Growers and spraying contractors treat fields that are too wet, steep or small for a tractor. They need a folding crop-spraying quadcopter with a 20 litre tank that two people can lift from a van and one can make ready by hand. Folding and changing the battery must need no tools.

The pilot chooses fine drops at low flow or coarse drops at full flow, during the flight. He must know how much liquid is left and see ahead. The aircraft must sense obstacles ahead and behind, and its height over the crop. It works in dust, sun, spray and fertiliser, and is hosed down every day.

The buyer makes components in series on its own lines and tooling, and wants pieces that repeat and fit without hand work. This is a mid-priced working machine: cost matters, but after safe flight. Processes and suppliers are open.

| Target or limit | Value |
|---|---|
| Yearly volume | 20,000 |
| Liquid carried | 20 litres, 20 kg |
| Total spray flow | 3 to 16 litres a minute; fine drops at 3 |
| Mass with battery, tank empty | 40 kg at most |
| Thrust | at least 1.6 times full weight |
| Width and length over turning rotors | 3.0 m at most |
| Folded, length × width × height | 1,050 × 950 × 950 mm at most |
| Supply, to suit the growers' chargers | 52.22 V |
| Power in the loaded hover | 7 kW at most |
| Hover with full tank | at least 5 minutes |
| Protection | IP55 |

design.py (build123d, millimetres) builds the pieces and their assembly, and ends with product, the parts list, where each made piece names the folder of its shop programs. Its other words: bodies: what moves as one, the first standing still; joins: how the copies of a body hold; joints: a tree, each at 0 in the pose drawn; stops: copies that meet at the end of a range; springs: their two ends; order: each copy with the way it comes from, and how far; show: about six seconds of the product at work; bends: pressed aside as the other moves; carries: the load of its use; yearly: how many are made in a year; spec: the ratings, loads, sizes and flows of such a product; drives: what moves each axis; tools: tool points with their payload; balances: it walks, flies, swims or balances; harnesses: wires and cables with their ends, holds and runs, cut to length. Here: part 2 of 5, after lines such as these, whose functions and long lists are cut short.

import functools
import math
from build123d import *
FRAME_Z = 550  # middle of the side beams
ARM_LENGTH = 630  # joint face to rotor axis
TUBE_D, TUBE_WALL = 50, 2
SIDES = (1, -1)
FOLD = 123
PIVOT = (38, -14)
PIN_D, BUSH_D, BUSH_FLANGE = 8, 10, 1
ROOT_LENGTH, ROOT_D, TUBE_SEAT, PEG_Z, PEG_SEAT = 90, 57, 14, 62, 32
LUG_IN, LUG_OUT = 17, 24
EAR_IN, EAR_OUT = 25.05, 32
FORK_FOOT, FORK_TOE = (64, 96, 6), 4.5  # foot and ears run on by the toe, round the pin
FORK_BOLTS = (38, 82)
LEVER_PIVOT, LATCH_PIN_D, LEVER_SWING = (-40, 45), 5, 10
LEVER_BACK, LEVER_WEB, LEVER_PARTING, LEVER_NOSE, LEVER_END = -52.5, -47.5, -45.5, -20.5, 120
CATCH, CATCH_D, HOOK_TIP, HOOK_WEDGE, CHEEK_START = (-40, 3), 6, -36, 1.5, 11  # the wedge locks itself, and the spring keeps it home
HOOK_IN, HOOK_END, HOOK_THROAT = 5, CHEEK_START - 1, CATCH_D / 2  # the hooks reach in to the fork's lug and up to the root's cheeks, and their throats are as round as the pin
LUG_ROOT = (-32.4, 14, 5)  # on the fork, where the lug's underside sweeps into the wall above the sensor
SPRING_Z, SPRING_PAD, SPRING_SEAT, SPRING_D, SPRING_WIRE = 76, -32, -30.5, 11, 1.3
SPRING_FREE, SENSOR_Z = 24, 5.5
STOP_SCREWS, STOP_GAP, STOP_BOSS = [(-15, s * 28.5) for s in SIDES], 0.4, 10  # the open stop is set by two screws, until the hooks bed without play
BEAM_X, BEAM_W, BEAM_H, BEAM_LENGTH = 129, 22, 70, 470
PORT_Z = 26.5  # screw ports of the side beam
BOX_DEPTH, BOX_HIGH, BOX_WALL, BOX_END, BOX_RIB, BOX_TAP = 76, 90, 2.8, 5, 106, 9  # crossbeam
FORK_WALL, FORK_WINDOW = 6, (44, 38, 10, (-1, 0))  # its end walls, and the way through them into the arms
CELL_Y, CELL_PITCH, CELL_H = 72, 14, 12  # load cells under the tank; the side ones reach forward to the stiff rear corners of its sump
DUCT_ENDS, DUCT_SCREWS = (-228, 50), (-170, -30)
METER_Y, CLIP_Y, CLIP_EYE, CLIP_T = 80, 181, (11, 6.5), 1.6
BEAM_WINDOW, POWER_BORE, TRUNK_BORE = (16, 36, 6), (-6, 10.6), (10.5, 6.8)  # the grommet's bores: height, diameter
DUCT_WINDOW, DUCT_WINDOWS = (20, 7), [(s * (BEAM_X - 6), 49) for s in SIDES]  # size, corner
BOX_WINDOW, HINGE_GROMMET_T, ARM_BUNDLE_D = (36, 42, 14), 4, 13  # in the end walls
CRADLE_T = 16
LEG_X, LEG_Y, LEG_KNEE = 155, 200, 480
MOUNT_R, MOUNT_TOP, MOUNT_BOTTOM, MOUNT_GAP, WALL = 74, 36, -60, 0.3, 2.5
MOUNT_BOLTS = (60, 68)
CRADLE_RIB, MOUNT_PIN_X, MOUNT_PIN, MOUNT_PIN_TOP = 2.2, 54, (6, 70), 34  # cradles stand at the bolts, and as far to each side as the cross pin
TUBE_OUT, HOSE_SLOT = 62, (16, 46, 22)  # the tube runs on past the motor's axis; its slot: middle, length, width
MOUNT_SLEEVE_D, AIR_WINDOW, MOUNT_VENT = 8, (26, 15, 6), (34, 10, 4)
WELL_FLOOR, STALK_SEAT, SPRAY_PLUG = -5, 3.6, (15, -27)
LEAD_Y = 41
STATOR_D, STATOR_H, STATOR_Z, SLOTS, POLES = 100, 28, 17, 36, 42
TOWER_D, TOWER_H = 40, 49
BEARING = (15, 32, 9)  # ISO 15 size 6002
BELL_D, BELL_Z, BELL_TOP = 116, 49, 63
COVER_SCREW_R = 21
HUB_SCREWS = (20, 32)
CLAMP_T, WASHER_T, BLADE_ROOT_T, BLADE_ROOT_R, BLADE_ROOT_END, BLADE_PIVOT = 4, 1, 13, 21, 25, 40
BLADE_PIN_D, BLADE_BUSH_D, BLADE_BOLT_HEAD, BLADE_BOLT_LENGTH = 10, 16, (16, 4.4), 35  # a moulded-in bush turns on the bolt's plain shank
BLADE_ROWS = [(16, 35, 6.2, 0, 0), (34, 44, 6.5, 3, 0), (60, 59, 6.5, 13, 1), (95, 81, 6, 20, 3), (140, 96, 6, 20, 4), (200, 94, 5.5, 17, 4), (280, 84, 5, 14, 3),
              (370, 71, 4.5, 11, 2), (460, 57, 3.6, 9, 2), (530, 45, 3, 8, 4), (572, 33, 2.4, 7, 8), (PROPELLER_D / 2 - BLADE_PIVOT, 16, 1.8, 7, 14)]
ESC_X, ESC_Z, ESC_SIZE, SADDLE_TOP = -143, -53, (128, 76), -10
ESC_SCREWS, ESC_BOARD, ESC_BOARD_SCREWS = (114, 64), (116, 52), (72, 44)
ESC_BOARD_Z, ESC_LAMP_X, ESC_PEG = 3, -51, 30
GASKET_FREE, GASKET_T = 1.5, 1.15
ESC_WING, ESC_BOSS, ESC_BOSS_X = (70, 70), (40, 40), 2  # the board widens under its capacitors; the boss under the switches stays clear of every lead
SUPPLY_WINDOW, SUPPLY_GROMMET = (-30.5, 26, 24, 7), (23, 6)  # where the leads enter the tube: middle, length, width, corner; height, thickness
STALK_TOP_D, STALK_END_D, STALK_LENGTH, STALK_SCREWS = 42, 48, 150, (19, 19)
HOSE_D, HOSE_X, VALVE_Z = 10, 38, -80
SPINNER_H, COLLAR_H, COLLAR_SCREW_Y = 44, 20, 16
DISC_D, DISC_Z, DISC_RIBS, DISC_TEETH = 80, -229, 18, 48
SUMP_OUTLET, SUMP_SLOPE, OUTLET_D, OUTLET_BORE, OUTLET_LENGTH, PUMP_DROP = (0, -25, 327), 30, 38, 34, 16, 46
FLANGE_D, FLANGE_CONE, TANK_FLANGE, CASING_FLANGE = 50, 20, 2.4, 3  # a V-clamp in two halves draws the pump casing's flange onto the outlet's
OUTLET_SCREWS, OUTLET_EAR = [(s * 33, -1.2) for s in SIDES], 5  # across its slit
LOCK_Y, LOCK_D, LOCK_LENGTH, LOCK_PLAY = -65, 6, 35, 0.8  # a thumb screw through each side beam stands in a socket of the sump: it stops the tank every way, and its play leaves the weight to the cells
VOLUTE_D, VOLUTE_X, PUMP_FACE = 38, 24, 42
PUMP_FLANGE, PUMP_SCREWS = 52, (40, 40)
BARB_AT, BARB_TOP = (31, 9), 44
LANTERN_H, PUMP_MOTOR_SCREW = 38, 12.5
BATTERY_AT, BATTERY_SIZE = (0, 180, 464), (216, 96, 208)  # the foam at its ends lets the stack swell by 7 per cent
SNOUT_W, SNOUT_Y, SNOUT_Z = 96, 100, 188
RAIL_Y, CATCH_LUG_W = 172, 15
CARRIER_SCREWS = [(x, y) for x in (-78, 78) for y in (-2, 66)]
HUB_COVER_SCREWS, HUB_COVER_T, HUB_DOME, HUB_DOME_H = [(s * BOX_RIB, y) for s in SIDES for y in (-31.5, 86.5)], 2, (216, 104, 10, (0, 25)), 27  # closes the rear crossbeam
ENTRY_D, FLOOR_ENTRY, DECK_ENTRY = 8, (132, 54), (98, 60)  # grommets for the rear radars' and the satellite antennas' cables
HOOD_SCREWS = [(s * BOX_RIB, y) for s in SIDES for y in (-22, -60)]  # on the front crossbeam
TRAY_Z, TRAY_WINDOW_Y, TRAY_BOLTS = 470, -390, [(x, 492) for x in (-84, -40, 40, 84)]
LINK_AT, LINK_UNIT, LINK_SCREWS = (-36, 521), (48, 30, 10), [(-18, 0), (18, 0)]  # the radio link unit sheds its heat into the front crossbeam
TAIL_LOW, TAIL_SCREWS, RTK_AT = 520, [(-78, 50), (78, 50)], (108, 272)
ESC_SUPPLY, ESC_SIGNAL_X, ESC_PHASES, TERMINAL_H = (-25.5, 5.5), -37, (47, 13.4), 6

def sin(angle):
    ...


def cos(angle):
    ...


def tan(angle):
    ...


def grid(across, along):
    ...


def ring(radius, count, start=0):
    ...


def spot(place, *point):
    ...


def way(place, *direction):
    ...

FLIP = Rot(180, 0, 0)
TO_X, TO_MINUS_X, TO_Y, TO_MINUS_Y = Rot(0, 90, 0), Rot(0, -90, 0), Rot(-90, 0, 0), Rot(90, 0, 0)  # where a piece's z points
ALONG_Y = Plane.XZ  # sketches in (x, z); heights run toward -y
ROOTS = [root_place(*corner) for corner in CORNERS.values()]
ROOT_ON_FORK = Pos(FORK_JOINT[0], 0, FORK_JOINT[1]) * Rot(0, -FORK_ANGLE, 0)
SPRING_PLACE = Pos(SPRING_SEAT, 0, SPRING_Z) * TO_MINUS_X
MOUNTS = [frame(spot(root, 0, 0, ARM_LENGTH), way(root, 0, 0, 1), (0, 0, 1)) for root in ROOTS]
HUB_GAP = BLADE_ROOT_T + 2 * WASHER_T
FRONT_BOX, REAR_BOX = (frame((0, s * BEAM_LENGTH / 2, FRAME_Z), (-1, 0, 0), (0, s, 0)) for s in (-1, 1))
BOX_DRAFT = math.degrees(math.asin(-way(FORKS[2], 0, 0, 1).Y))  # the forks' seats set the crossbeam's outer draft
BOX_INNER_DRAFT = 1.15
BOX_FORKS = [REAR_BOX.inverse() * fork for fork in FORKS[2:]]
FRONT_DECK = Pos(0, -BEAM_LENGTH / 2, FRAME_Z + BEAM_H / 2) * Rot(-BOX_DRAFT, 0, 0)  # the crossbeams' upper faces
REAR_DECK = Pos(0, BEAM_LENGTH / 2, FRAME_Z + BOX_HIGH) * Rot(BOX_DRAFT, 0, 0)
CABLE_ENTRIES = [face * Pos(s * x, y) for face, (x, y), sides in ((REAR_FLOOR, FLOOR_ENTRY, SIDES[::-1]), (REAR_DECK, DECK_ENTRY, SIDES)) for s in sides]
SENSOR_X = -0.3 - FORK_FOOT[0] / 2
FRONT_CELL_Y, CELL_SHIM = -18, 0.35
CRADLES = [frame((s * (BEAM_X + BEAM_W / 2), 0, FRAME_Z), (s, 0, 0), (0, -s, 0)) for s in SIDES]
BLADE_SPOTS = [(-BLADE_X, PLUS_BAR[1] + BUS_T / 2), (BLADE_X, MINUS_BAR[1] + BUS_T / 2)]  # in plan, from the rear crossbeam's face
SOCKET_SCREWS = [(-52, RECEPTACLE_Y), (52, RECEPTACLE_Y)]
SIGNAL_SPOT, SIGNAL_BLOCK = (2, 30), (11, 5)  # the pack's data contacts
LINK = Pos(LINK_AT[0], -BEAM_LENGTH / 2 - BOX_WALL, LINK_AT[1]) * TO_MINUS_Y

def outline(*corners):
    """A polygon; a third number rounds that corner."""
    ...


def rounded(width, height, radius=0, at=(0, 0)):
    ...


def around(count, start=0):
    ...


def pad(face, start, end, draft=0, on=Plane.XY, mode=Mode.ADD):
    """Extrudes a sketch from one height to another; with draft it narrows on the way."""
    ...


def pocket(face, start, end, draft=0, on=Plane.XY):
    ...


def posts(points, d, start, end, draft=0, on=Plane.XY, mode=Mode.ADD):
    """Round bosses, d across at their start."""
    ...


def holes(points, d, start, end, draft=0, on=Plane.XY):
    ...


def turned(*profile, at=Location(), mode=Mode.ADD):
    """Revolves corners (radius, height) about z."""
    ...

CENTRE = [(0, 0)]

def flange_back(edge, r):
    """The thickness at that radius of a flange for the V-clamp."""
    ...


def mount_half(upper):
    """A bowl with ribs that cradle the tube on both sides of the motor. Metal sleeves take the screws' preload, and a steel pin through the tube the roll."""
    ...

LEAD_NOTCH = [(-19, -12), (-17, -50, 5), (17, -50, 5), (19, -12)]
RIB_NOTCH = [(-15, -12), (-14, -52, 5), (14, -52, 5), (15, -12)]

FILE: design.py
def make_lower_mount():
    with BuildPart() as mount:
        add(mount_half(False))
        holes(grid(*MOUNT_BOLTS), 11, WELL_FLOOR + 1, MOUNT_BOTTOM, -0.6)
        holes(grid(*MOUNT_BOLTS), MOUNT_SLEEVE_D + 0.1, 0, WELL_FLOOR, -1)
        holes([(MOUNT_PIN_X, 0)], MOUNT_PIN[0], MOUNT_PIN_TOP - MOUNT_PIN[1], -20, -0.5)
        holes([(MOUNT_PIN_X, 0)], 4.4, MOUNT_PIN_TOP - MOUNT_PIN[1], MOUNT_BOTTOM, 0.6)  # for a drift
        pocket(outline(*LEAD_NOTCH), -90, -45, on=Plane.YZ)  # motor leads
        pocket(outline(*RIB_NOTCH), -35, 35, on=Plane.YZ)  # motor leads and hose
        pocket(rounded(*MOUNT_VENT, (0, LEAD_Y - 3)), MOUNT_BOTTOM + STALK_SEAT + 1, MOUNT_BOTTOM, -1, around(2))  # cooling air
        holes([(0, 0), (HOSE_X, 0)], 14, MOUNT_BOTTOM, MOUNT_BOTTOM + STALK_SEAT)  # atomizer's cable and hose; drains on the front arms
        holes(grid(*STALK_SCREWS), 3.4, MOUNT_BOTTOM, MOUNT_BOTTOM + STALK_SEAT)
        pad(rounded(2 * SPRAY_PLUG[0] - 13.2, 2, 0.9, (0, SPRAY_PLUG[1])), MOUNT_BOTTOM + STALK_SEAT, MOUNT_BOTTOM + 20, 0.6)  # wedges the two Superseal pairs against the bolt wells
    return mount.part


def blade_section(row, hand):
    """Upper side, camber line and lower side of a blade's section, each from the leading edge on."""
    x, chord, thick, pitch, sweep_back = row
    lines = []
    for side in (1, 0, -1):
        line = []
        for t in (0, 0.03, 0.1, 0.22, 0.4, 0.6, 0.8, 1):
            half = 0.45 + (thick / 2 - 0.45) * 2.6 * math.sqrt(t) * (1 - t)
            u, v = chord * (0.5 - t), 0.008 * pitch * chord * t * (1 - t) + side * half
            line.append(Vector(x, hand * (u * cos(pitch) - sweep_back), u * sin(pitch) + v))
        lines.append(line)
    return lines


def blade(hand):
    r, sections = BLADE_ROOT_R, []
    for row in BLADE_ROWS:
        top, _, bottom = blade_section(row, hand)
        sides = [Edge.make_spline(line, parameters=list(range(len(line)))) for line in (top, bottom[::-1])]
        sections.append(Face(Wire([sides[0], Edge.make_line(top[-1], bottom[-1]), sides[1], Edge.make_line(bottom[0], top[0])])))
    with BuildSketch() as grooves:
        add(outline((22, 17.6, 0.9), (-16.2, 16, 15), (-16.2, -16, 15), (22, -17.6, 0.9),
                    (22, -14.8, 0.9), (6, -11.8), (-11.8, -11.8, 11), (-11.8, 11.8, 11), (6, 11.8), (22, 14.8, 0.9)))
        for s in SIDES:
            add(outline((11.4, s * 1.8, 1), (BLADE_ROOT_END - 2, s * 1.8, 1), (BLADE_ROOT_END - 2, s * 12, 1), (7, s * 8.4, 1)))
    with BuildPart() as wing:
        loft(sections)
        for s in SIDES:
            pad(outline((-r, -r, r - 1), (BLADE_ROOT_END, -r, 6), (BLADE_ROOT_END, r, 6), (-r, r, r - 1)), 0, s * BLADE_ROOT_T / 2, 2)
        for s in SIDES:  # the coring follows the pull round the bush, and cuts across it nowhere
            for groove in grooves.faces():
                pocket(groove, s * BLADE_ROOT_T / 2, s * 1.8, 2)
        holes(CENTRE, BLADE_BUSH_D, -BLADE_ROOT_T, BLADE_ROOT_T)
    return wing.part


def make_blade_ccw():
    return blade(1)


def make_blade_cw():
    return blade(-1)


BLADE_PIN_FIT, BLADE_SHANK = BLADE_PIN_D - 0.05, 2 * CLAMP_T + HUB_GAP - 0.3


def make_blade_bolt():
    """Plain through both clamp plates and the bush; its nut sets the blade's friction."""
    r, (head, high) = BLADE_PIN_FIT / 2, BLADE_BOLT_HEAD
    with BuildPart() as bolt:
        turned((0, high), (head / 2, high, 0.8), (head / 2, 0), (r, 0), (r, 1 - BLADE_SHANK), (4, -BLADE_SHANK), (4, -BLADE_BOLT_LENGTH), (0, -BLADE_BOLT_LENGTH))
        hexagon(6, high, high - 3, Mode.SUBTRACT)
    return bolt.part


# ---------------------------------------------------------------- speed controller's housing

def saddle_body(inset=0):
    with BuildPart() as body:
        pad(rounded(ESC_SIZE[0] - 2 * inset, ESC_SIZE[1] - 2 * inset, 7 - inset), GASKET_T, SADDLE_TOP - ESC_Z - inset, 1)
        holes([(0, -ESC_Z)], TUBE_D + 2 * inset, -70, 70, on=Plane.YZ)
    return body.part


SADDLE_NOTCH = [(-21, 0), (-20, 19, 4), (20, 19, 4), (21, 0)]


def supply_window(more=0):
    x, length, width, corner = SUPPLY_WINDOW
    return rounded(length + 2 * more, width + 2 * more, corner + more, (x, 0))


def make_controller_saddle():
    top = SADDLE_TOP - ESC_Z
    with BuildPart() as saddle:
        add(saddle_body())
        add(saddle_body(2), mode=Mode.SUBTRACT)
        for corner in grid(*ESC_SCREWS):
            pad(rounded(11, 9, 3.5, corner), GASKET_T, top - 1, -0.5)
        seat = -ESC_Z - TUBE_D / 2
        posts([(ESC_PEG, 0)], 5.9, seat - 1, seat + 2.5, 1)  # keys the tube
        holes([(ESC_PEG, 0)], 2.6, seat - 2.2, seat + 0.8)
        holes(grid(*ESC_SCREWS), 4.6, top, 0, -0.6)
        with BuildPart():  # collar of the supply grommet
            pad(supply_window(1.6), SUPPLY_GROMMET[0], top, -1)
            add(saddle_body(1), mode=Mode.INTERSECT)
        pocket(supply_window(), SUPPLY_GROMMET[0], top, 0.6)
        pocket(outline(*SADDLE_NOTCH), 58, 70, on=Plane.YZ)  # motor leads
    return saddle.part


SUPPLY_BORES = [((ESC_SUPPLY[0], ESC_SUPPLY[1]), 6.1), ((ESC_SUPPLY[0], -ESC_SUPPLY[1]), 6.1), ((ESC_SIGNAL_X, 0), 3.4)]


def make_supply_grommet():
    """Shuts the controller off from the tube, with a tight bore for each lead."""
    with BuildPart() as grommet:
        pad(supply_window(0.15), 0, SUPPLY_GROMMET[1])
        for point, d in SUPPLY_BORES:
            holes([point], d, 0, SUPPLY_GROMMET[1])
    return grommet.part


def make_lead_grommet():  # a knife cut from each hole to the upper edge lets its lead in; the cuts close, and are not drawn
    with BuildPart() as grommet:
        pad(outline(*((x, max(z, GASKET_FREE), *radius) for x, z, *radius in SADDLE_NOTCH)), 0, 4)
        holes([(k * ESC_PHASES[1], 13) for k in (-1, 0, 1)], 5.4, 0, 4)
    return grommet.part


STRAP_FOOT = (SADDLE_TOP + 0.6, SADDLE_TOP + 4)


def make_saddle_strap():
    r = TUBE_D / 2
    with BuildPart() as strap:
        posts(CENTRE, TUBE_D + 2 * WALL, -8, 8, on=Plane.YZ)
        split(bisect_by=Plane.XY)
        pad(outline((-r - 2.8, STRAP_FOOT[0]), (r + 2.8, STRAP_FOOT[0]), (r + WALL, 0), (-r - WALL, 0)), -8, 8, on=Plane.YZ)
        pad(rounded(16, 80), *STRAP_FOOT)
        pad(rounded(13, ESC_SIZE[1] - 1, 3), STRAP_FOOT[0], 40, 1, mode=Mode.INTERSECT)
        holes(CENTRE, TUBE_D, -8, 8, on=Plane.YZ)
        pocket(outline((-r - 0.3, -12), (r + 0.3, -12), (r, 0), (-r, 0)), -8, 8, on=Plane.YZ)
        holes([(0, s * ESC_SCREWS[1] / 2) for s in SIDES], 4.5, *STRAP_FOOT)
    return strap.part


def make_controller_case(cast=False):
    with BuildPart() as case:
        pad(rounded(*ESC_SIZE, 7), 0, -WALL, 3)
        for y in range(-33, 34, 11):
            pad(rounded(96 if abs(y) < 30 else 84, 2.8, 1.2, (8 if abs(y) < 30 else 2, y)), -2, -13, 3)
        posts(grid(*ESC_SCREWS), 10, -2, -9, 3)
        fillet(case.faces().filter_by(Plane.XY).filter_by_position(Axis.Z, -WALL - 0.01, 0.01 - WALL)[0].inner_wires().edges(), 0.6)
        pad(rounded(*ESC_BOSS, 4, (ESC_BOSS_X, 0)), 0, ESC_BOARD_Z - 0.8, 6)  # under the switches
        posts(grid(*ESC_BOARD_SCREWS), 7.5, 0, ESC_BOARD_Z, 4)
        posts(grid(*ESC_BOARD_SCREWS), 7.5, -2, -13, 3)
        holes([(ESC_LAMP_X, 0)], 14, 0, -WALL, -6)
        if not cast:
            holes(grid(*ESC_SCREWS), 4, 0, -9)
            holes(grid(*ESC_BOARD_SCREWS), 3, ESC_BOARD_Z, -5)
            holes(grid(*ESC_BOARD_SCREWS), 2.5, -5, -7)
    return case.part


def make_lamp_lens():
    with BuildPart() as lens:
        turned((7.5, 0), (10, 0), (9, -11, 5), (0, -11), (0, -9), (7, -9, 3))
    return lens.part


# ---------------------------------------------------------------- atomizer

def stalk_radius(z):
    return (STALK_TOP_D + (STALK_END_D - STALK_TOP_D) * -z / STALK_LENGTH) / 2


SPINNER_SCREW_Z = 7 - STALK_LENGTH
STALK_VENTS, STALK_VENT_D = [15 + 6 * k - STALK_LENGTH for k in range(3)], 3  # they drain the stalk over the motor


def make_atomizer_stalk(moulded=False):
    top, end = STALK_TOP_D / 2, STALK_END_D / 2
    with BuildPart() as stalk:
        turned((7, 0), (top, 0, 2), (end, -STALK_LENGTH), (end - WALL, -STALK_LENGTH), (stalk_radius(-STALK_SEAT) - WALL, -STALK_SEAT), (7, -STALK_SEAT))
        posts(grid(*STALK_SCREWS), 6.4, -1, -12, 1)
        holes(grid(*STALK_SCREWS), 2.25, 0, -12, -0.55)
        if not moulded:
            holes([(0, VALVE_Z)], 20.5, 0, 30, on=Plane.YZ)
            holes([(0, VALVE_Z)], 4.5, 0, -30, on=Plane.YZ)
            holes([(0, SPINNER_SCREW_Z)], 3.4, -30, 30, on=ALONG_Y)
            holes([(0, z) for z in STALK_VENTS], STALK_VENT_D, 0, -30, on=Plane.YZ)
    return stalk.part


FEED_Z, FEED_FACE, COLLAR_R = -8, 28, 22.8


def make_feed_collar():
    screws = [(0, s * COLLAR_SCREW_Y) for s in SIDES]
    with BuildPart() as collar:
        turned((0, -GASKET_T), (COLLAR_R, -GASKET_T), (23, FEED_Z), (COLLAR_R, -16, 2), (11, -16), (10.5, -COLLAR_H), (0, -COLLAR_H))
        posts([(0, FEED_Z)], 12.6, 15, FEED_FACE, on=Plane.YZ)
        turned((0, 0), (20.5, 0), (20.2, -13.5, 1), (8.5, -13.5), (8.2, -COLLAR_H), (0, -COLLAR_H), mode=Mode.SUBTRACT)
        posts(screws, 6.4, -GASKET_T, -14, -0.6)
        holes(screws, 3.3, -16, 0, -0.5)
        holes([(0, FEED_Z)], 9, 15, FEED_FACE, on=Plane.YZ)
    return collar.part


def make_collar_gasket():
    with BuildPart() as gasket:
        turned((11, 0), (COLLAR_R, 0), (COLLAR_R, GASKET_FREE), (11, GASKET_FREE))
        holes(ring(COLLAR_SCREW_Y, 2, 90), 3.2, 0, GASKET_FREE)
    return gasket.part


def shaft_section(d, flat):
    """A round with one flat, that far from the axis."""
    with BuildSketch() as section:
        Circle(d / 2)
        with Locations((flat + d / 2, 0)):
            Rectangle(d, d, mode=Mode.SUBTRACT)
    return section.face()


def make_spray_disc():
    r = DISC_D / 2
    with BuildPart() as disc:
        turned((0, 0), (r, 0), (r, 2), (5.4, 2, 1.5), (5, 9), (0, 9))
        with BuildSketch(Plane.XY.offset(2)):
            with PolarLocations(23, DISC_RIBS):
                Rectangle(20, 1.2)
            with PolarLocations(r - 2, DISC_TEETH):
                Rectangle(3, 1.6)
        extrude(amount=3)
        pocket(shaft_section(5.1, 2.05), 0, 9)
    return disc.part


def make_disc_cover():
    with BuildPart() as cover:
        turned((12.5, 0), (DISC_D / 2 - 5, 0), (DISC_D / 2 - 5, 1.6), (14.3, 1.6, 1), (13.6, 12), (12, 12))
        with BuildSketch():
            with PolarLocations(DISC_D / 2 - 5, DISC_TEETH // 2):
                Rectangle(2.4, 3)
        extrude(amount=1.6)
    return cover.part


# ---------------------------------------------------------------- centre frame

def side_beam_section():
    with BuildSketch() as section:
        RectangleRounded(BEAM_W, BEAM_H, 2.5)
        RectangleRounded(BEAM_W - 3.4, BEAM_H - 5, 1, mode=Mode.SUBTRACT)
        for s in SIDES:
            with Locations((0, s * PORT_Z)):
                Circle(5.2)
            with Locations((0, s * (PORT_Z + 5))):
                Rectangle(7, 4)
            with Locations((0, s * PORT_Z)):
                Circle(2.5, mode=Mode.SUBTRACT)  # core of M6
    return section.face()


BEAM_TOP_TAPS = [*(CELL_Y + s * CELL_PITCH / 2 for s in SIDES), CLIP_Y]
BEAM_BOTTOM_TAPS = [*DUCT_SCREWS, METER_Y]
BEAM_BOLTS = [*grid(2 * LEG_Y, 2 * PORT_Z), *((0, s * PORT_Z) for s in SIDES)]
RAIL_BOLTS = [(RAIL_Y, s * PORT_Z) for s in SIDES]
PORT_THREAD = 22


def make_side_beam():
    half = BEAM_LENGTH / 2
    with BuildPart() as beam:
        pad(side_beam_section(), -half, half, on=ALONG_Y)
        for s in SIDES:
            holes([(0, PORT_Z), (0, -PORT_Z)], 6, s * half, s * (half - PORT_THREAD), on=ALONG_Y)
        holes([(0, y) for y in BEAM_TOP_TAPS], 4, BEAM_H / 2, 20)
        holes([(0, y) for y in BEAM_BOTTOM_TAPS], 4, -BEAM_H / 2, -20)
        holes(BEAM_BOLTS, 5.5, -BEAM_W, BEAM_W, on=Plane.YZ)
        holes(RAIL_BOLTS, 4.5, -BEAM_W, BEAM_W, on=Plane.YZ)
        holes([(LOCK_Y, PORT_Z)], LOCK_D, -BEAM_W, BEAM_W, on=Plane.YZ)
    return beam.part


def box_half_width(y):
    """Half the crossbeam's width on its face, at that height: its ends lean with the forks."""
    seat, normal = BOX_FORKS[1].position, way(BOX_FORKS[1], 0, 0, 1)
    return seat.X - ((y - seat.Y) * normal.Y - seat.Z * normal.Z) / normal.X


def box_outline(side, end, radius):
    low, high = side - BEAM_H / 2, BOX_HIGH - side
    return outline(*((s * (box_half_width(y) - end), y, radius) for s, y in ((1, low), (1, high), (-1, high), (-1, low))))


def fork_nut_depth(fork, x, y):
    """The end wall's thickness under a fork bolt; it thins toward the rim."""
    depth = abs(spot(fork, x, y, 0).Y) - BEAM_LENGTH / 2
    return FORK_WALL * abs(way(fork, 0, 0, 1).X) + depth * tan(BOX_DRAFT) - (depth - BOX_WALL) * tan(BOX_INNER_DRAFT) + 0.02


def box_window(side):
    """The slide that opens an end wall, which stays closed all round it."""
    _, y, z = BOX_FORKS[0].position
    with BuildPart() as slide:
        pad(rounded(*BOX_WINDOW, (y, z - 2)), side * 134, side * 200, -3, Plane.YZ)
    return slide.part


def duct_window(more=0):
    size, corner = DUCT_WINDOW
    return rounded(size + 2 * more, size + 2 * more, corner + more)


@functools.cache
def crossbeam_casting():
    """One casting serves both ends of the frame: the front one lies upside down."""
    with BuildPart() as box:
        pad(box_outline(0, 0, 5), 0, BOX_DEPTH, -BOX_DRAFT)
        pocket(box_outline(BOX_WALL, FORK_WALL, 2.5), BOX_WALL, BOX_DEPTH + 1, -BOX_INNER_DRAFT)
        fillet(box.edges().filter_by_position(Axis.Z, BOX_WALL - 0.01, BOX_WALL + 0.01), 1.5)
        for s in SIDES:
            pad(outline((s * 112, -34), (s * (box_half_width(-34) - 2), -34), (s * (box_half_width(36) - 2), 36), (s * 112, 36)), 2, BOX_END, 6)
            pad(rounded(3.4, BOX_HIGH + BEAM_H / 2 - 2, at=(s * BOX_RIB, (BOX_HIGH - BEAM_H / 2) / 2)), 2, 12, 3)
            pocket(rounded(*BEAM_WINDOW, (s * BEAM_X, 0)), 0, 6, -5)  # power leads into the side beam
        with BuildPart():  # thickens the walls where they are tapped
            for y, screws in ((-BEAM_H / 2, [*HOOD_SCREWS[1::2], (0, FRONT_CELL_Y - CELL_PITCH / 2)]), (BOX_HIGH, TAIL_SCREWS + SOCKET_SCREWS)):
                for x, depth in screws:
                    pad(rounded(11, 2 * BOX_END, 1.5, (x, y)), 2, abs(depth) + 5, BOX_INNER_DRAFT)
            for x, y in HUB_COVER_SCREWS:
                pad(rounded(7, 15, 3.4, (x, y + math.copysign(4, y))), BOX_DEPTH, 2, -BOX_INNER_DRAFT)
            pad(box_outline(1, 1, 4), 0, BOX_DEPTH, mode=Mode.INTERSECT)
        pocket(duct_window(), 0, 6, -6, [Pos(point) for point in DUCT_WINDOWS])  # for the ducts' cables in front, blanked behind
        add([box_window(s) for s in SIDES], mode=Mode.SUBTRACT)
    return box.part


def crossbeam_holes(rear):
    """Each drilled hole as (its mouth, with z out of the metal; diameter; tapped)."""
    own = (REAR_BOX if rear else FRONT_BOX).inverse()
    found = [(fork * Pos(x, y), 5.5, False) for fork in BOX_FORKS for x, y in grid(*FORK_BOLTS)]
    found += [(fork * Pos(SENSOR_X - 2.5, 0), 3.4, False) for fork in BOX_FORKS]  # the latch sensors' leads, which are sealed in with silicone
    found += [(Pos(x, y) * FLIP, 6.6, False) for x, y in grid(2 * BEAM_X, 2 * PORT_Z)]
    if rear:
        found += [(Pos(x, y) * FLIP, 4, False) for x, y in CARRIER_SCREWS]
        found += [(own * REAR_DECK * Pos(x, y), 4, True) for x, y in TAIL_SCREWS + SOCKET_SCREWS]
        found += [(Pos(x, y, BOX_DEPTH), 3, True) for x, y in HUB_COVER_SCREWS] + [(own * entry, ENTRY_D, False) for entry in CABLE_ENTRIES]
        return found + [(own * REAR_DECK * Pos(x, y), 20, False) for x, y in BLADE_SPOTS] + [(own * REAR_DECK * Pos(SIGNAL_SPOT), 6, False)]
    found += [(Pos(x, FRAME_Z - z) * FLIP, 5.5, False) for x, z in TRAY_BOLTS] + [(own * LINK * Pos(x, y, -BOX_WALL) * FLIP, 3.4, False) for x, y in LINK_SCREWS]
    return found + [(own * FRONT_DECK * Pos(x, y), 4, True) for x, y in HOOD_SCREWS + [(0, FRONT_CELL_Y + s * CELL_PITCH / 2) for s in SIDES]]


def crossbeam(rear):
    with BuildPart() as beam:
        add(crossbeam_casting())
        for mouth, d, _ in crossbeam_holes(rear):
            holes(CENTRE, d, 1, -BOX_TAP, on=mouth)
        if rear:
            holes(HUB_COVER_SCREWS, 2.5, BOX_DEPTH - BOX_TAP, BOX_DEPTH - BOX_TAP - 2)
    return beam.part


def make_front_crossbeam():
    return crossbeam(False)


def make_rear_crossbeam():
    return crossbeam(True)


def make_beam_grommet():  # a knife cut to each bore lets its leads in and out with their lugs on; the cuts close, and are not drawn
    wide, high, corner = BEAM_WINDOW
    with BuildPart() as grommet:
        pad(rounded(wide + 0.4, high + 0.4, corner + 0.2), 0, BOX_END, -5)
        pad(rounded(wide + 4, high + 4, corner + 2), BOX_END + 1.5, BOX_END, 3)
        for y, d in (POWER_BORE, TRUNK_BORE):
            holes([(0, y)], d, 0, BOX_END + 1.5, -1)
    return grommet.part


def make_blank_grommet():
    with BuildPart() as grommet:
        pad(duct_window(0.2), 0, BOX_WALL, -6)
        pad(duct_window(2), BOX_WALL + 1.5, BOX_WALL, 3)
    return grommet.part


def make_edge_grommet():
    with BuildPart() as grommet:
        add(make_blank_grommet())
        pocket(duct_window(-1.2), 0, BOX_WALL + 1.5, -4)
    return grommet.part


def make_hinge_grommet():  # cut open to its bore like the beam grommet
    wide, deep, corner = BOX_WINDOW
    with BuildPart() as grommet:
        pad(rounded(wide + 1.8, deep + 1.4, corner + 0.7), 0, HINGE_GROMMET_T)
        holes(CENTRE, ARM_BUNDLE_D, 0, HINGE_GROMMET_T)
    return grommet.part


DUCT_H, DUCT_WALL = 24, 1.5


def duct_section():
    with BuildSketch() as section:
        RectangleRounded(BEAM_W, DUCT_H, 3)
        RectangleRounded(BEAM_W - 2 * DUCT_WALL, DUCT_H - 2 * DUCT_WALL, 1.5, mode=Mode.SUBTRACT)
        with Locations((0, -DUCT_H / 2)):
            Rectangle(8.5, 6, mode=Mode.SUBTRACT)
    return section.face()


def make_cable_duct():
    with BuildPart() as duct:
        pad(duct_section(), -DUCT_ENDS[1], -DUCT_ENDS[0], on=ALONG_Y)
        holes([(0, y) for y in DUCT_SCREWS], 4.5, 0, DUCT_H)
    return duct.part


def folded_tube():
    """Where the folded rear arm crosses the cradle, on the cradle."""
    hinge = Pos(PIVOT[0], 0, PIVOT[1])
    root = CRADLES[0].inverse() * ROOTS[2] * hinge * Rot(0, FOLD, 0) * hinge.inverse()
    along = way(root, 0, 0, 1)
    return root.position - along * (root.position.Z / along.Z)


CRADLE_FOOT, CRADLE_SLANT = 4, 8  # each mouth faces the way its arm comes


def make_arm_cradle(moulded=False):
    """Two springy jaws on a ribbed fork hold the folded arms; each lip gives about 3 mm."""
    x, y, _ = folded_tube()
    r = TUBE_D / 2 + 0.5
    with BuildSketch() as web:
        half = [(0, 36), (14, 38), (x - 36, y + 8), (x - 10, y + 8), (x - 10, y - 22), (42, 46), (24, 12)]
        add(outline(*half, *((u, -v) for u, v in reversed(half))))
    with BuildPart() as cradle:
        extrude(web.sketch, amount=1.5, both=True)
        for s in SIDES:
            pad(rounded(CRADLE_FOOT, 72, at=(CRADLE_FOOT / 2, 0)), 0, s * CRADLE_T / 2, 0.5)
            for up in SIDES:
                pad(outline((2, up * 8), (24, up * 10), (43, up * 45), (x - 12, up * (y - 24)), (x - 14, up * (y - 21)), (40, up * 47), (22, up * 13.5), (2, up * 11.5)), 0, s * CRADLE_T / 2, 1)
            posts([(x, y), (x, -y)], 2 * r + 13, 0, s * CRADLE_T / 2, 1)
        for up in SIDES:
            for s in SIDES:
                pocket(rounded(2 * r, 2 * r + 3, r - 0.1, (x, up * y)), 0, s * CRADLE_T, -1)
                pocket(outline((0, -18.5), (40, -32.5), (40, 32.5), (0, 18.5)), 0, s * CRADLE_T, -1, Pos(x, up * y) * Rot(0, 0, up * CRADLE_SLANT))
            pocket(rounded(12, 13, 1, (CRADLE_FOOT + 6, up * PORT_Z)), -2, 2)  # room for the nut
        if not moulded:
            holes([(s * PORT_Z, 0) for s in SIDES], 5.5, -1, CRADLE_FOOT + 1, on=Plane.YZ)
    return cradle.part


# ---------------------------------------------------------------- arm hinge

def on_fork(x, z):
    point = spot(ROOT_ON_FORK, x, 0, z)
    return point.X, point.Z


FORK_PIVOT = on_fork(*PIVOT)
FORK_TOP = FORK_PIVOT[1] + 12
EAR_MILLED, EAR_BACK = 34, -24  # the ears are milled down to this height, and back to here
CATCH_LUG = [on_fork(*corner) for corner in ((-18, -STOP_GAP), (-31, -STOP_GAP), (-31, 4), (-34.5, 9.5), (-43, 9.5), (-46.3, 6), (-46.3, -1))] + [LUG_ROOT, (-32.1, 0), (-29, 0)]
LUG_TAPER = [(-4.7, 0), (4.7, 0), (3.9, 46), (-3.9, 46)]


def make_hinge_fork(cast=False):
    half, foot = FORK_FOOT[0] / 2, FORK_FOOT[2]
    with BuildPart() as fork:
        for s in SIDES:  # ears
            pad(outline((s * (EAR_IN - 1), 3), (s * (EAR_OUT + 1), 3), (s * (EAR_OUT + 0.3), FORK_TOP), (s * (EAR_IN - 0.3), FORK_TOP)), -60, 60, on=Plane.YZ)
        pad(outline((0.4 - half, 3), (half + FORK_TOE - 0.4, 3), (half + FORK_TOE - 1.5, FORK_TOP, 12), on_fork(37, -STOP_GAP), on_fork(-18.4, -STOP_GAP)), -50, 50, on=ALONG_Y, mode=Mode.INTERSECT)
        pad(rounded(FORK_FOOT[0] + FORK_TOE, FORK_FOOT[1], 7, (FORK_TOE / 2, 0)), 0, foot, 2)
        pad(outline((0.4 - half, 3), (7 - half, 3), on_fork(-12, -STOP_GAP), on_fork(-18.4, -STOP_GAP)), -EAR_IN, EAR_IN, on=ALONG_Y)  # ties the ears
        with BuildPart():
            pad(outline(*CATCH_LUG), -12, 12, on=ALONG_Y)
            pad(outline(*LUG_TAPER), -60, 0, on=Plane.YZ, mode=Mode.INTERSECT)
        pocket(rounded(*FORK_WINDOW), 0, foot + 1, -4)
        if not cast:
            pocket(rounded(120, 2 * EAR_IN, 6.5, (EAR_BACK + 60, 0)), EAR_MILLED, 80)
            for s in SIDES:
                pocket(rounded(120, 10, at=(0, s * (EAR_OUT + 5))), EAR_MILLED, 80)
            holes([FORK_PIVOT], PIN_D, -40, 40, on=ALONG_Y)
            holes([on_fork(*CATCH)], CATCH_D, -10, 10, on=ALONG_Y)
            holes(grid(*FORK_BOLTS), 5.5, 0, foot)
            holes([(0, SENSOR_Z)], 3, -half - 1, 10 - half, on=Plane.YZ)
    return fork.part


CHEEK_OUT, CHEEK_FOOT = 9.6, [(-30, 0), (-30.4, CHEEK_START)]


def make_arm_root(cast=False):
    px, pz = PIVOT
    with BuildPart() as root:
        for s in SIDES:  # lugs, which run out along the sleeve
            pad(outline((s * (LUG_IN + 1), -26), (s * (LUG_OUT + 0.3), -26), (s * (LUG_OUT + 0.8), 0), (s * (LUG_OUT - 2), 46), (s * (LUG_IN + 1.4), 46), (s * LUG_IN, 0)), 0, 60, on=Plane.YZ)
        pad(outline((14, 0), (px - 8, pz - 11, 8), (px + 11, pz - 11, 10), (px + 12, 0), (14, 46)), -30, 30, on=ALONG_Y, mode=Mode.INTERSECT)
        pad(rounded(60, 2 * EAR_OUT + 2, 12), 0, 5, 2.5)
        posts(CENTRE, ROOT_D, 4, ROOT_LENGTH, 0.55)
        for s in SIDES:
            pad(rounded(23, 6, 1.6, (LEVER_PIVOT[0] + 5, s * (CHEEK_OUT - CHEEK_START * tan(1) - 3))), CHEEK_START, LEVER_PIVOT[1] + 6, 1)  # cheeks that carry the lever
            pad(rounded(12, 8, 2, (0, s * (PEG_SEAT - 4 + PEG_Z * tan(0.6)))), 0, PEG_Z + 8, 0.6)
        pad(rounded(8, 16, 1.5, (SPRING_PAD + 4 - (SPRING_Z - CHEEK_START) * tan(0.6), 0)), CHEEK_START, SPRING_Z + 8, 0.6)  # under the spring
        posts(STOP_SCREWS, 8.6, 4, STOP_BOSS, 2)
        with BuildPart():  # carries the cheeks down to the flange
            pad(rounded(12, 2 * CHEEK_OUT, at=(-28, 0)), 0, CHEEK_START + 1, 1)
            pad(outline((-24, 0), *CHEEK_FOOT, (-24, CHEEK_START)), -12, 12, on=ALONG_Y, mode=Mode.INTERSECT)
        turned((0, -1), (22.7, -1), (23.2, TUBE_SEAT), (23.6, TUBE_SEAT), (24.8, ROOT_LENGTH), (0, ROOT_LENGTH), mode=Mode.SUBTRACT)
        if not cast:
            holes(CENTRE, TUBE_D + 0.2, TUBE_SEAT, ROOT_LENGTH)
            for s in SIDES:
                pocket(rounded(60, 4, at=(px, s * (LUG_OUT + 2))), -30, -1)
            holes([PIVOT], BUSH_D, -30, 30, on=ALONG_Y)
            holes([LEVER_PIVOT], LATCH_PIN_D, -12, 12, on=ALONG_Y)
            holes([(0, PEG_Z)], 5, -40, 40, on=ALONG_Y)
            holes(STOP_SCREWS, 5, 0, STOP_BOSS)
            turned((0, -3), (SPRING_D / 2 + 0.25, 0.15), (SPRING_D / 2 + 0.25, 4), (0, 4), at=SPRING_PLACE, mode=Mode.SUBTRACT)
    return root.part


def make_latch_lever(cast=False):
    """A rocker, drawn where it lies on the arm root. Its hooks ride over the catch pin and wedge behind it; a press on the tail frees them."""
    x, z = CATCH
    face = z - CATCH_D / 2 / cos(HOOK_WEDGE)
    floor = x - CATCH_D / 2 - 0.6
    with BuildPart() as lever:
        pad(outline((LEVER_BACK, -13, 3), (LEVER_PARTING, -13.2), (-30, -12.8), (-30, -10.2), (LEVER_WEB, -9.5, 0.8), (LEVER_WEB, 9.5, 0.8), (-30, 10.2), (-30, 12.8),
                    (LEVER_PARTING, 13.2), (LEVER_BACK, 13, 3)), LEVER_NOSE, LEVER_END)
        with BuildPart():  # widens the hooks
            pad(outline((LEVER_WEB - 1, -12), (-30, -12), (-30, -HOOK_IN - 0.7), (LEVER_WEB, -HOOK_IN, 0.8), (LEVER_WEB, HOOK_IN, 0.8), (-30, HOOK_IN + 0.7), (-30, 12), (LEVER_WEB - 1, 12)),
                LEVER_NOSE, CHEEK_START)
            pad(rounded(30, 80, at=(0, HOOK_END - 40)), LEVER_WEB - 1, -30, 2.5, Plane.YZ, Mode.INTERSECT)
        pad(outline((LEVER_BACK - 1, LEVER_NOSE + 1), (LEVER_PARTING, LEVER_NOSE), (HOOK_TIP, -9), (HOOK_TIP, face - (HOOK_TIP - x) * tan(HOOK_WEDGE), 0.8), (floor, face - (floor - x) * tan(HOOK_WEDGE), HOOK_THROAT),
                    (floor, z + 2.5, 5), (-33, 15), (-33, 86), (-42, 104, 20), (LEVER_PARTING, LEVER_END), (LEVER_BACK - 1, LEVER_END - 1)), -15, 15, on=ALONG_Y, mode=Mode.INTERSECT)
        posts([(0, SPRING_Z)], 7.2, LEVER_WEB - 0.5, LEVER_WEB + 2.5, 8, Plane.YZ)  # centres the spring
        for rib in range(94, 115, 5):  # thumb grip
            pad(rounded(16, 2, 0.8, (0, rib)), LEVER_BACK + 0.2, LEVER_BACK - 0.7, 10, Plane.YZ)
        if not cast:
            holes([LEVER_PIVOT], LATCH_PIN_D + 0.1, -15, 15, on=ALONG_Y)
    return lever.part


SPRING_LENGTH = SPRING_SEAT - LEVER_WEB


def make_latch_spring():  # the coil's envelope
    return sleeve(SPRING_D - 2 * SPRING_WIRE, SPRING_D, SPRING_LENGTH)


PIN_FIT, PIN_SHANK, PIN_LENGTH = PIN_D - 0.05, 2 * EAR_OUT - 1.5, 2 * EAR_OUT + 11


def make_hinge_pin():
    r = PIN_FIT / 2
    with BuildPart() as pin:
        turned((0, 5), (6.5, 5, 0.8), (6.5, 0), (r, 0), (r, 1 - PIN_SHANK), (3, -PIN_SHANK), (3, -PIN_LENGTH), (0, -PIN_LENGTH))
        hexagon(5, 5, 2, Mode.SUBTRACT)
    return pin.part


def arm_tube(index):
    """Roll-wrapped tube, drawn about the motor's axis."""
    with BuildPart() as tube:
        posts(CENTRE, TUBE_D, TUBE_SEAT - ARM_LENGTH, TUBE_OUT, on=Plane.YZ)
        holes(CENTRE, TUBE_D - 2 * TUBE_WALL, -ARM_LENGTH, TUBE_OUT, on=Plane.YZ)
        holes([(MOUNT_PIN_X, 0)], MOUNT_PIN[0] + 0.1, -TUBE_D, TUBE_D)
        pocket(rounded(*HOSE_SLOT[1:], 10, (HOSE_SLOT[0], 0)), 0, -TUBE_D)
        holes([(ESC_X + ESC_PEG, 0)], 6, 0, -TUBE_D)
        pocket(supply_window(0.5), 0, -TUBE_D, on=Pos(ESC_X, 0))
        holes(CENTRE, 5.1, -TUBE_D, TUBE_D, on=MOUNTS[index].inverse() * ROOTS[index] * Pos(0, 0, PEG_Z) * TO_Y)
    return tube.part


def make_port_tube():
    return arm_tube(0)


def make_starboard_tube():
    return arm_tube(1)


# ---------------------------------------------------------------- rotor motor inside

BASE_R, BASE_RIM, BASE_BOSS, BEARING_SEAT = 57, 11, 10.5, BEARING[1] - 0.02

def make_motor_base(cast=False):
    r, seat, wide = TOWER_D / 2, BEARING_SEAT / 2, BEARING[2]
    with BuildPart() as base:
        turned((14.6, 0), (BASE_R, 0), (BASE_R - 0.4, BASE_RIM), (BASE_R - 2.2, BASE_RIM), (BASE_R - 2.8, 3, 1), (r + 2.4, 3, 1.5), (r + 1.8, STATOR_Z), (r + 1, STATOR_Z), (r + 0.3, TOWER_H), (14.6, TOWER_H), (13.7, TOWER_H / 2))
        posts(grid(*MOUNT_BOLTS), 11.5, 2, BASE_BOSS, 3)
        posts(ring(COVER_SCREW_R, 3), 8, 2, 10, 3)
        pad(rounded(36, 3.4, at=(38, 0)), 2, 9, 3.5, [Rot(0, 0, math.degrees(math.atan2(y, x))) for x, y in grid(*MOUNT_BOLTS)])
        pocket(rounded(*AIR_WINDOW, (0, LEAD_Y)), 0, 3.5, -6, around(4))  # cooling air; the leads take one
        holes(grid(*MOUNT_BOLTS), 3.8, 0, 8, 3)
        if not cast:
            turned((r, STATOR_Z), (r + 3, STATOR_Z), (r + 3, TOWER_H), (r, TOWER_H), mode=Mode.SUBTRACT)
            for start, s in ((0, 1), (TOWER_H, -1)):  # seats 32 N7
                turned((0, start), (seat + 0.4, start), (seat, start + s * 0.4), (seat, start + s * wide), (0, start + s * wide), mode=Mode.SUBTRACT)
            holes(grid(*MOUNT_BOLTS), 5, 0, BASE_BOSS)
            holes(ring(COVER_SCREW_R, 3), 3, 0, 6)
            holes(ring(COVER_SCREW_R, 3), 2.5, 6, 7.5)
    return base.part


BELL_DECK, BELL_VENTS, BELL_HUB = 57.5, 12, BELL_Z + 1.5  # a wave washer under the hub takes up the stack and preloads both bearings
RING_BORE, RING_TOP, SPIGOT_D, SPIGOT_END = 106.8, 54, 106.86, 45.4  # the steel ring is pressed and bonded over the bell's spigot, so heat tightens it


def make_motor_bell(cast=False):  # it is balanced with its ring and shaft by dabs of epoxy
    r, spigot = BELL_D / 2, SPIGOT_D / 2
    with BuildPart() as bell:
        turned((6.5, BELL_HUB), (10.5, BELL_HUB), (12, BELL_HUB + 1.5), (12.6, BELL_TOP - 3.5, 1), (26, BELL_TOP - 3.5, 1), (30, BELL_DECK - 2.5, 2), (spigot - 2.7, BELL_DECK - 2.5, 1),
               (spigot - 2.2, SPIGOT_END), (spigot + 0.3, SPIGOT_END), (spigot + 0.6, RING_TOP), (r, RING_TOP), (r - 0.2, BELL_DECK, 0.8), (31.5, BELL_DECK, 1), (27.5, BELL_TOP, 1), (7.2, BELL_TOP))
        posts(grid(*HUB_SCREWS), 10.5, BELL_TOP - 2, BELL_Z + 2, 3)
        pocket(outline((36, -4, 2), (49, -6.5, 2), (49, 6.5, 2), (36, 4, 2)), BELL_DECK - 2.5, BELL_DECK + 1, -6, around(BELL_VENTS))
        pad(rounded(22.6, 2.6, at=(40.7, 0)), BELL_DECK - 1, BELL_Z + 2.5, 5, around(BELL_VENTS, 180 / BELL_VENTS))  # fan vanes
        if not cast:
            holes(CENTRE, BEARING[0], BELL_Z, BELL_TOP)
            turned((spigot - 0.3, SPIGOT_END), (r, SPIGOT_END), (r, RING_TOP), (spigot, RING_TOP), (spigot, SPIGOT_END + 0.3), mode=Mode.SUBTRACT)
            holes(grid(*HUB_SCREWS), 5, BELL_Z, BELL_TOP)
    return bell.part


SHAFT_HEAD, SHAFT_END, SHAFT_SEAT, JOURNAL, CIRCLIP_GROOVE = (20, 3.5), -3.5, BEARING[0] + 0.04, BEARING[0] - 0.02, 14.3


def make_motor_shaft():
    r, top = JOURNAL / 2, BELL_TOP + SHAFT_HEAD[1]
    with BuildPart() as shaft:  # groove for DIN 471 15 x 1; the journal slides through the inner rings, which are bonded to it under their preload
        turned((0, SHAFT_END + 2.5), (1.45, SHAFT_END), (r - 0.5, SHAFT_END), (r, SHAFT_END + 0.5), (r, -1.1), (CIRCLIP_GROOVE / 2, -1.1), (CIRCLIP_GROOVE / 2, 0), (r, 0), (r, BELL_HUB),
               (SHAFT_SEAT / 2, BELL_HUB), (SHAFT_SEAT / 2, BELL_TOP), (SHAFT_HEAD[0] / 2, BELL_TOP), (SHAFT_HEAD[0] / 2, top), (0, top))
    return shaft.part


def make_bearing_cover():
    with BuildPart() as cover:
        turned((13, 0), (25, 0), (25, -2), (14.8, -2), (14.4, -6.5, 2), (0, -6.5), (0, -4.7), (12.7, -4.7))
        holes(ring(COVER_SCREW_R, 3), 3.4, 0, -2)
    return cover.part


def make_stator():
    r = STATOR_D / 2
    with BuildPart() as stator:
        with BuildSketch():
            Circle(34)
            with PolarLocations(25.5, 6):
                Circle(3.5, mode=Mode.SUBTRACT)
            with PolarLocations(r - 9, SLOTS):
                Rectangle(16, 3)
            with PolarLocations(r - 1, SLOTS):
                Rectangle(1.8, 6.6)
            Circle(TOWER_D / 2 + 0.02, mode=Mode.SUBTRACT)
        extrude(amount=STATOR_H)
        with BuildSketch(Plane.XY.offset(-4)):  # coils
            with PolarLocations(LEAD_Y, SLOTS):
                Rectangle(12, 5.6)
        extrude(amount=STATOR_H + 8)
    return stator.part


def make_magnet_ring():
    with BuildPart() as rotor:
        turned((RING_BORE / 2, STATOR_Z - 4), (BELL_D / 2 - 2, STATOR_Z - 4), (BELL_D / 2 - 2, RING_TOP), (RING_BORE / 2, RING_TOP))
        with BuildSketch(Plane.XY.offset(STATOR_Z)):
            with PolarLocations(STATOR_D / 2 + 2.1, POLES):
                Rectangle(3, 6.4)
        extrude(amount=STATOR_H)
    return rotor.part


def clamp_outline():
    tip = BLADE_PIVOT + 17
    return outline((-tip, -15, 13), (0, -28, 40), (tip, -15, 13), (tip, 15, 13), (0, 28, 40), (-tip, 15, 13))


CLAMP_HOLES = [(SHAFT_HEAD[0] + 0.2, CENTRE), (BLADE_PIN_D + 0.1, [(s * BLADE_PIVOT, 0) for s in SIDES]), (5.5, grid(*HUB_SCREWS))]


def make_blade_clamp():
    with BuildPart() as plate:
        pad(clamp_outline(), 0, CLAMP_T)
        for d, points in CLAMP_HOLES:
            holes(points, d, 0, CLAMP_T)
    return plate.part


# ---------------------------------------------------------------- pumps inside

STEM_END, LEVEL_BOSS = PUMP_DROP - OUTLET_LENGTH, -20
OUTLET_SEAL, OUTLET_GROOVE, FILTER_RIM = (19.5, 22, 2), 1.6, (14, 1.5)  # radii and thickness; depth; radius and thickness
INLET_BORE = [(0, 0), (8, 0), (8.4, STEM_END - 8), (11, STEM_END - FILTER_RIM[1]), (FILTER_RIM[0] + 0.1, STEM_END - FILTER_RIM[1]), (FILTER_RIM[0] + 0.2, STEM_END), (0, STEM_END)]
VOLUTE_BORE = [(0, 0), (8.6, 0), (9, VOLUTE_X), (VOLUTE_D / 2 - 0.3, VOLUTE_X), (VOLUTE_D / 2, PUMP_FACE - 1.55),
               (22.1, PUMP_FACE - 1.55), (22.1, PUMP_FACE), (0, PUMP_FACE)]  # ends in the seat of an O-ring 40 x 2
FLANGE_BACK = 4.12  # under the nuts


def make_outlet_clip():
    """Half of the V-clamp; y runs along the outlet, from the joint face of the two flanges."""
    lip, r = OUTLET_D / 2 + 1.6, FLANGE_D / 2 + 0.8
    groove = [(lip, -flange_back(TANK_FLANGE, lip)), (r, -flange_back(TANK_FLANGE, r)), (r, flange_back(CASING_FLANGE, r)), (lip, flange_back(CASING_FLANGE, lip))]
    with BuildPart() as half:
        turned((0, -7), (lip, -7), (r + 2.7, -4.2, 1), (r + 2.7, 4.4, 1), (lip, 7.3), (0, 7.3), at=TO_Y)
        split(bisect_by=Plane.XY.offset(MOUNT_GAP))
        pad(rounded(2 * OUTLET_SCREWS[0][0] + 9, 9.4, 4, (0, OUTLET_SCREWS[0][1])), MOUNT_GAP, MOUNT_GAP + OUTLET_EAR, 1)
        turned((0, -8), (lip, -8), *groove, (lip, 8), (0, 8), at=TO_Y, mode=Mode.SUBTRACT)
        holes(OUTLET_SCREWS, 4.5, MOUNT_GAP, MOUNT_GAP + OUTLET_EAR, 1)
    return half.part


def make_pump_casing(moulded=False):
    """Both volutes, back to back on one inlet."""
    r, barbs = VOLUTE_D / 2, [(s * BARB_AT[0], BARB_AT[1]) for s in SIDES]
    with BuildPart() as casing:
        for turn in (TO_X, TO_MINUS_X):
            turned((0, 0), (11.5, 0), (11.5, VOLUTE_X - 2.8), (r + 2.5, VOLUTE_X - 2.5), (r + 2.8, PUMP_FACE - 3), (0, PUMP_FACE - 3), at=turn)
        for s in SIDES:
            for up in SIDES:
                with BuildPart():
                    pad(rounded(8.6, PUMP_FLANGE + 0.6, at=(s * PUMP_FACE, 0)), 0, up * PUMP_FLANGE / 2, 0.66)
                    pad(rounded(PUMP_FLANGE + 0.8, PUMP_FLANGE, 6.5), 0, s * PUMP_FACE, on=Plane.YZ, mode=Mode.INTERSECT)
        turned((0, 0), (11, 0), (11, STEM_END - 10), (16, STEM_END - flange_back(CASING_FLANGE, 19)), (19, STEM_END - flange_back(CASING_FLANGE, 19)),
               (FLANGE_D / 2, STEM_END - CASING_FLANGE), (FLANGE_D / 2, STEM_END), (0, STEM_END), at=TO_MINUS_Y)
        for x, y in barbs:
            turned((0, 0), (6, 0), (5.6, BARB_TOP - 16), (4.4, BARB_TOP - 16), (4, BARB_TOP), (0, BARB_TOP), at=Pos(x, y))
        posts(CENTRE, 17.6, 0, LEVEL_BOSS, 1)
        for turn in (TO_X, TO_MINUS_X):
            turned(*VOLUTE_BORE, at=turn, mode=Mode.SUBTRACT)
            holes(grid(*PUMP_SCREWS), 4.5, PUMP_FACE - 4.5, PUMP_FACE, on=turn)
        turned(*INLET_BORE, at=TO_MINUS_Y, mode=Mode.SUBTRACT)
        inner, outer = OUTLET_SEAL[0] - 0.6, OUTLET_SEAL[1] + 0.6
        turned((inner, STEM_END), (inner, STEM_END - OUTLET_GROOVE), (outer, STEM_END - OUTLET_GROOVE), (outer, STEM_END), at=TO_MINUS_Y, mode=Mode.SUBTRACT)
        holes(barbs, 6.2, BARB_TOP, 0, 0.5)
        holes(CENTRE, 10.3, LEVEL_BOSS, 0, 0.55)
        if not moulded:
            holes(CENTRE, 12, LEVEL_BOSS, 0)  # M12 x 1.5
    return casing.part


def make_outlet_gasket():
    inner, outer, thick = OUTLET_SEAL
    return sleeve(2 * inner, 2 * outer, thick)


CUP_FLANGE, CUP_DEPTH, SPINDLE_D = 3, 24, 4
SHROUD_Z, IMPELLER_END, MAGNET_SEAT, VANE_GAP = -8, CUP_DEPTH - 6.3, (10, 4.3), 0.9
PUMP_BUSH, THRUST_D, THRUST_T = (SPINDLE_D + 0.05, 6), 10, 1.8  # the carbon bush: bore and outside; its flange, and the spindle's collar on which that runs


def make_pump_cup():
    with BuildPart() as cup:
        pad(rounded(PUMP_FLANGE, PUMP_FLANGE, 6), 0, CUP_FLANGE)
        turned((0, 0), (12.7, 0), (12.4, CUP_DEPTH + 1.6, 1.5), (0, CUP_DEPTH + 1.6))
        turned((17.2, 0), (17.2, -2.5), (VOLUTE_D / 2 - 0.2, -2.5), (VOLUTE_D / 2 - 0.2, 0))  # pilot
        turned((0, 0), (11.2, 0), (10.9, CUP_DEPTH), (4, CUP_DEPTH), (3.8, CUP_DEPTH - 6), (0, CUP_DEPTH - 6), mode=Mode.SUBTRACT)
        holes(CENTRE, SPINDLE_D - 0.04, CUP_DEPTH - 6, CUP_DEPTH)
        holes(grid(*PUMP_SCREWS), 4.5, 0, CUP_FLANGE)
    return cup.part


def make_impeller():
    with BuildPart() as impeller:
        turned((0, SHROUD_Z), (17, SHROUD_Z), (17, -6), (5.8, -6), (5.6, 4), (0, 4))
        pad(shaft_section(*MAGNET_SEAT), 4, IMPELLER_END, 0.55)
        pad(rounded(10.5, 1.8, at=(11.5, 0)), SHROUD_Z, VOLUTE_X - PUMP_FACE + VANE_GAP, 1, around(6))
        holes(CENTRE, PUMP_BUSH[1], SHROUD_Z, CUP_DEPTH)
    return impeller.part


def make_magnet_carrier():
    with BuildPart() as carrier:
        turned((17.66, 4.5), (19.8, 4.5), (19.3, 29.5, 2), (5.5, 29.5), (5.2, 35), (0, 35), (0, 27), (16.3, 27), (16.5, 18), (17.53, 18))
        pocket(shaft_section(5.1, 2.05), 27, 35)
    return carrier.part


def make_pump_lantern():
    with BuildPart() as lantern:
        pad(rounded(PUMP_FLANGE, PUMP_FLANGE, 6), 0, 3)
        turned((0, 0), (23.8, 0), (23.2, LANTERN_H, 2), (0, LANTERN_H))
        turned((0, 0), (21.4, 0), (20.8, LANTERN_H - WALL), (6, LANTERN_H - WALL), (6, LANTERN_H), (0, LANTERN_H), mode=Mode.SUBTRACT)
        holes(grid(*PUMP_SCREWS), 4.5, 0, 3)
        holes(ring(PUMP_MOTOR_SCREW, 2), 3.4, LANTERN_H - WALL, LANTERN_H)
    return lantern.part


METER_BAR, METER_SCREWS = (2 * BEAM_X + BEAM_W, 26), [(-40, 0), (40, 0)]
METER_BAR_HOLES = [*METER_SCREWS, (-BEAM_X, 0), (BEAM_X, 0)]


def make_meter_bar():
    with BuildPart() as bar:
        pad(rounded(*METER_BAR, 5), 0, WALL)
        holes(METER_BAR_HOLES, 4.5, 0, WALL)
    return bar.part


# ---------------------------------------------------------------- battery and its socket

BATTERY_DRAFT = 0.55
BATTERY_RIM = [size + 2 * BATTERY_SIZE[2] * tan(BATTERY_DRAFT) for size in BATTERY_SIZE[:2]]
RIB_X, RIB_DRAFT = BEAM_X - BEAM_W / 2 - 3.4, 0.5


def battery_body(inset=0):
    high = BATTERY_SIZE[2]
    with BuildPart() as body:
        pad(rounded(BATTERY_RIM[0] - 2 * inset, BATTERY_RIM[1] - 2 * inset, 7 - inset), high, inset, BATTERY_DRAFT)
        pad(rounded(SNOUT_W - 2 * inset, SNOUT_Y - 2 * inset, 7 - inset, (0, SNOUT_Y / 2)), high, SNOUT_Z + inset, 1)
    return body.part
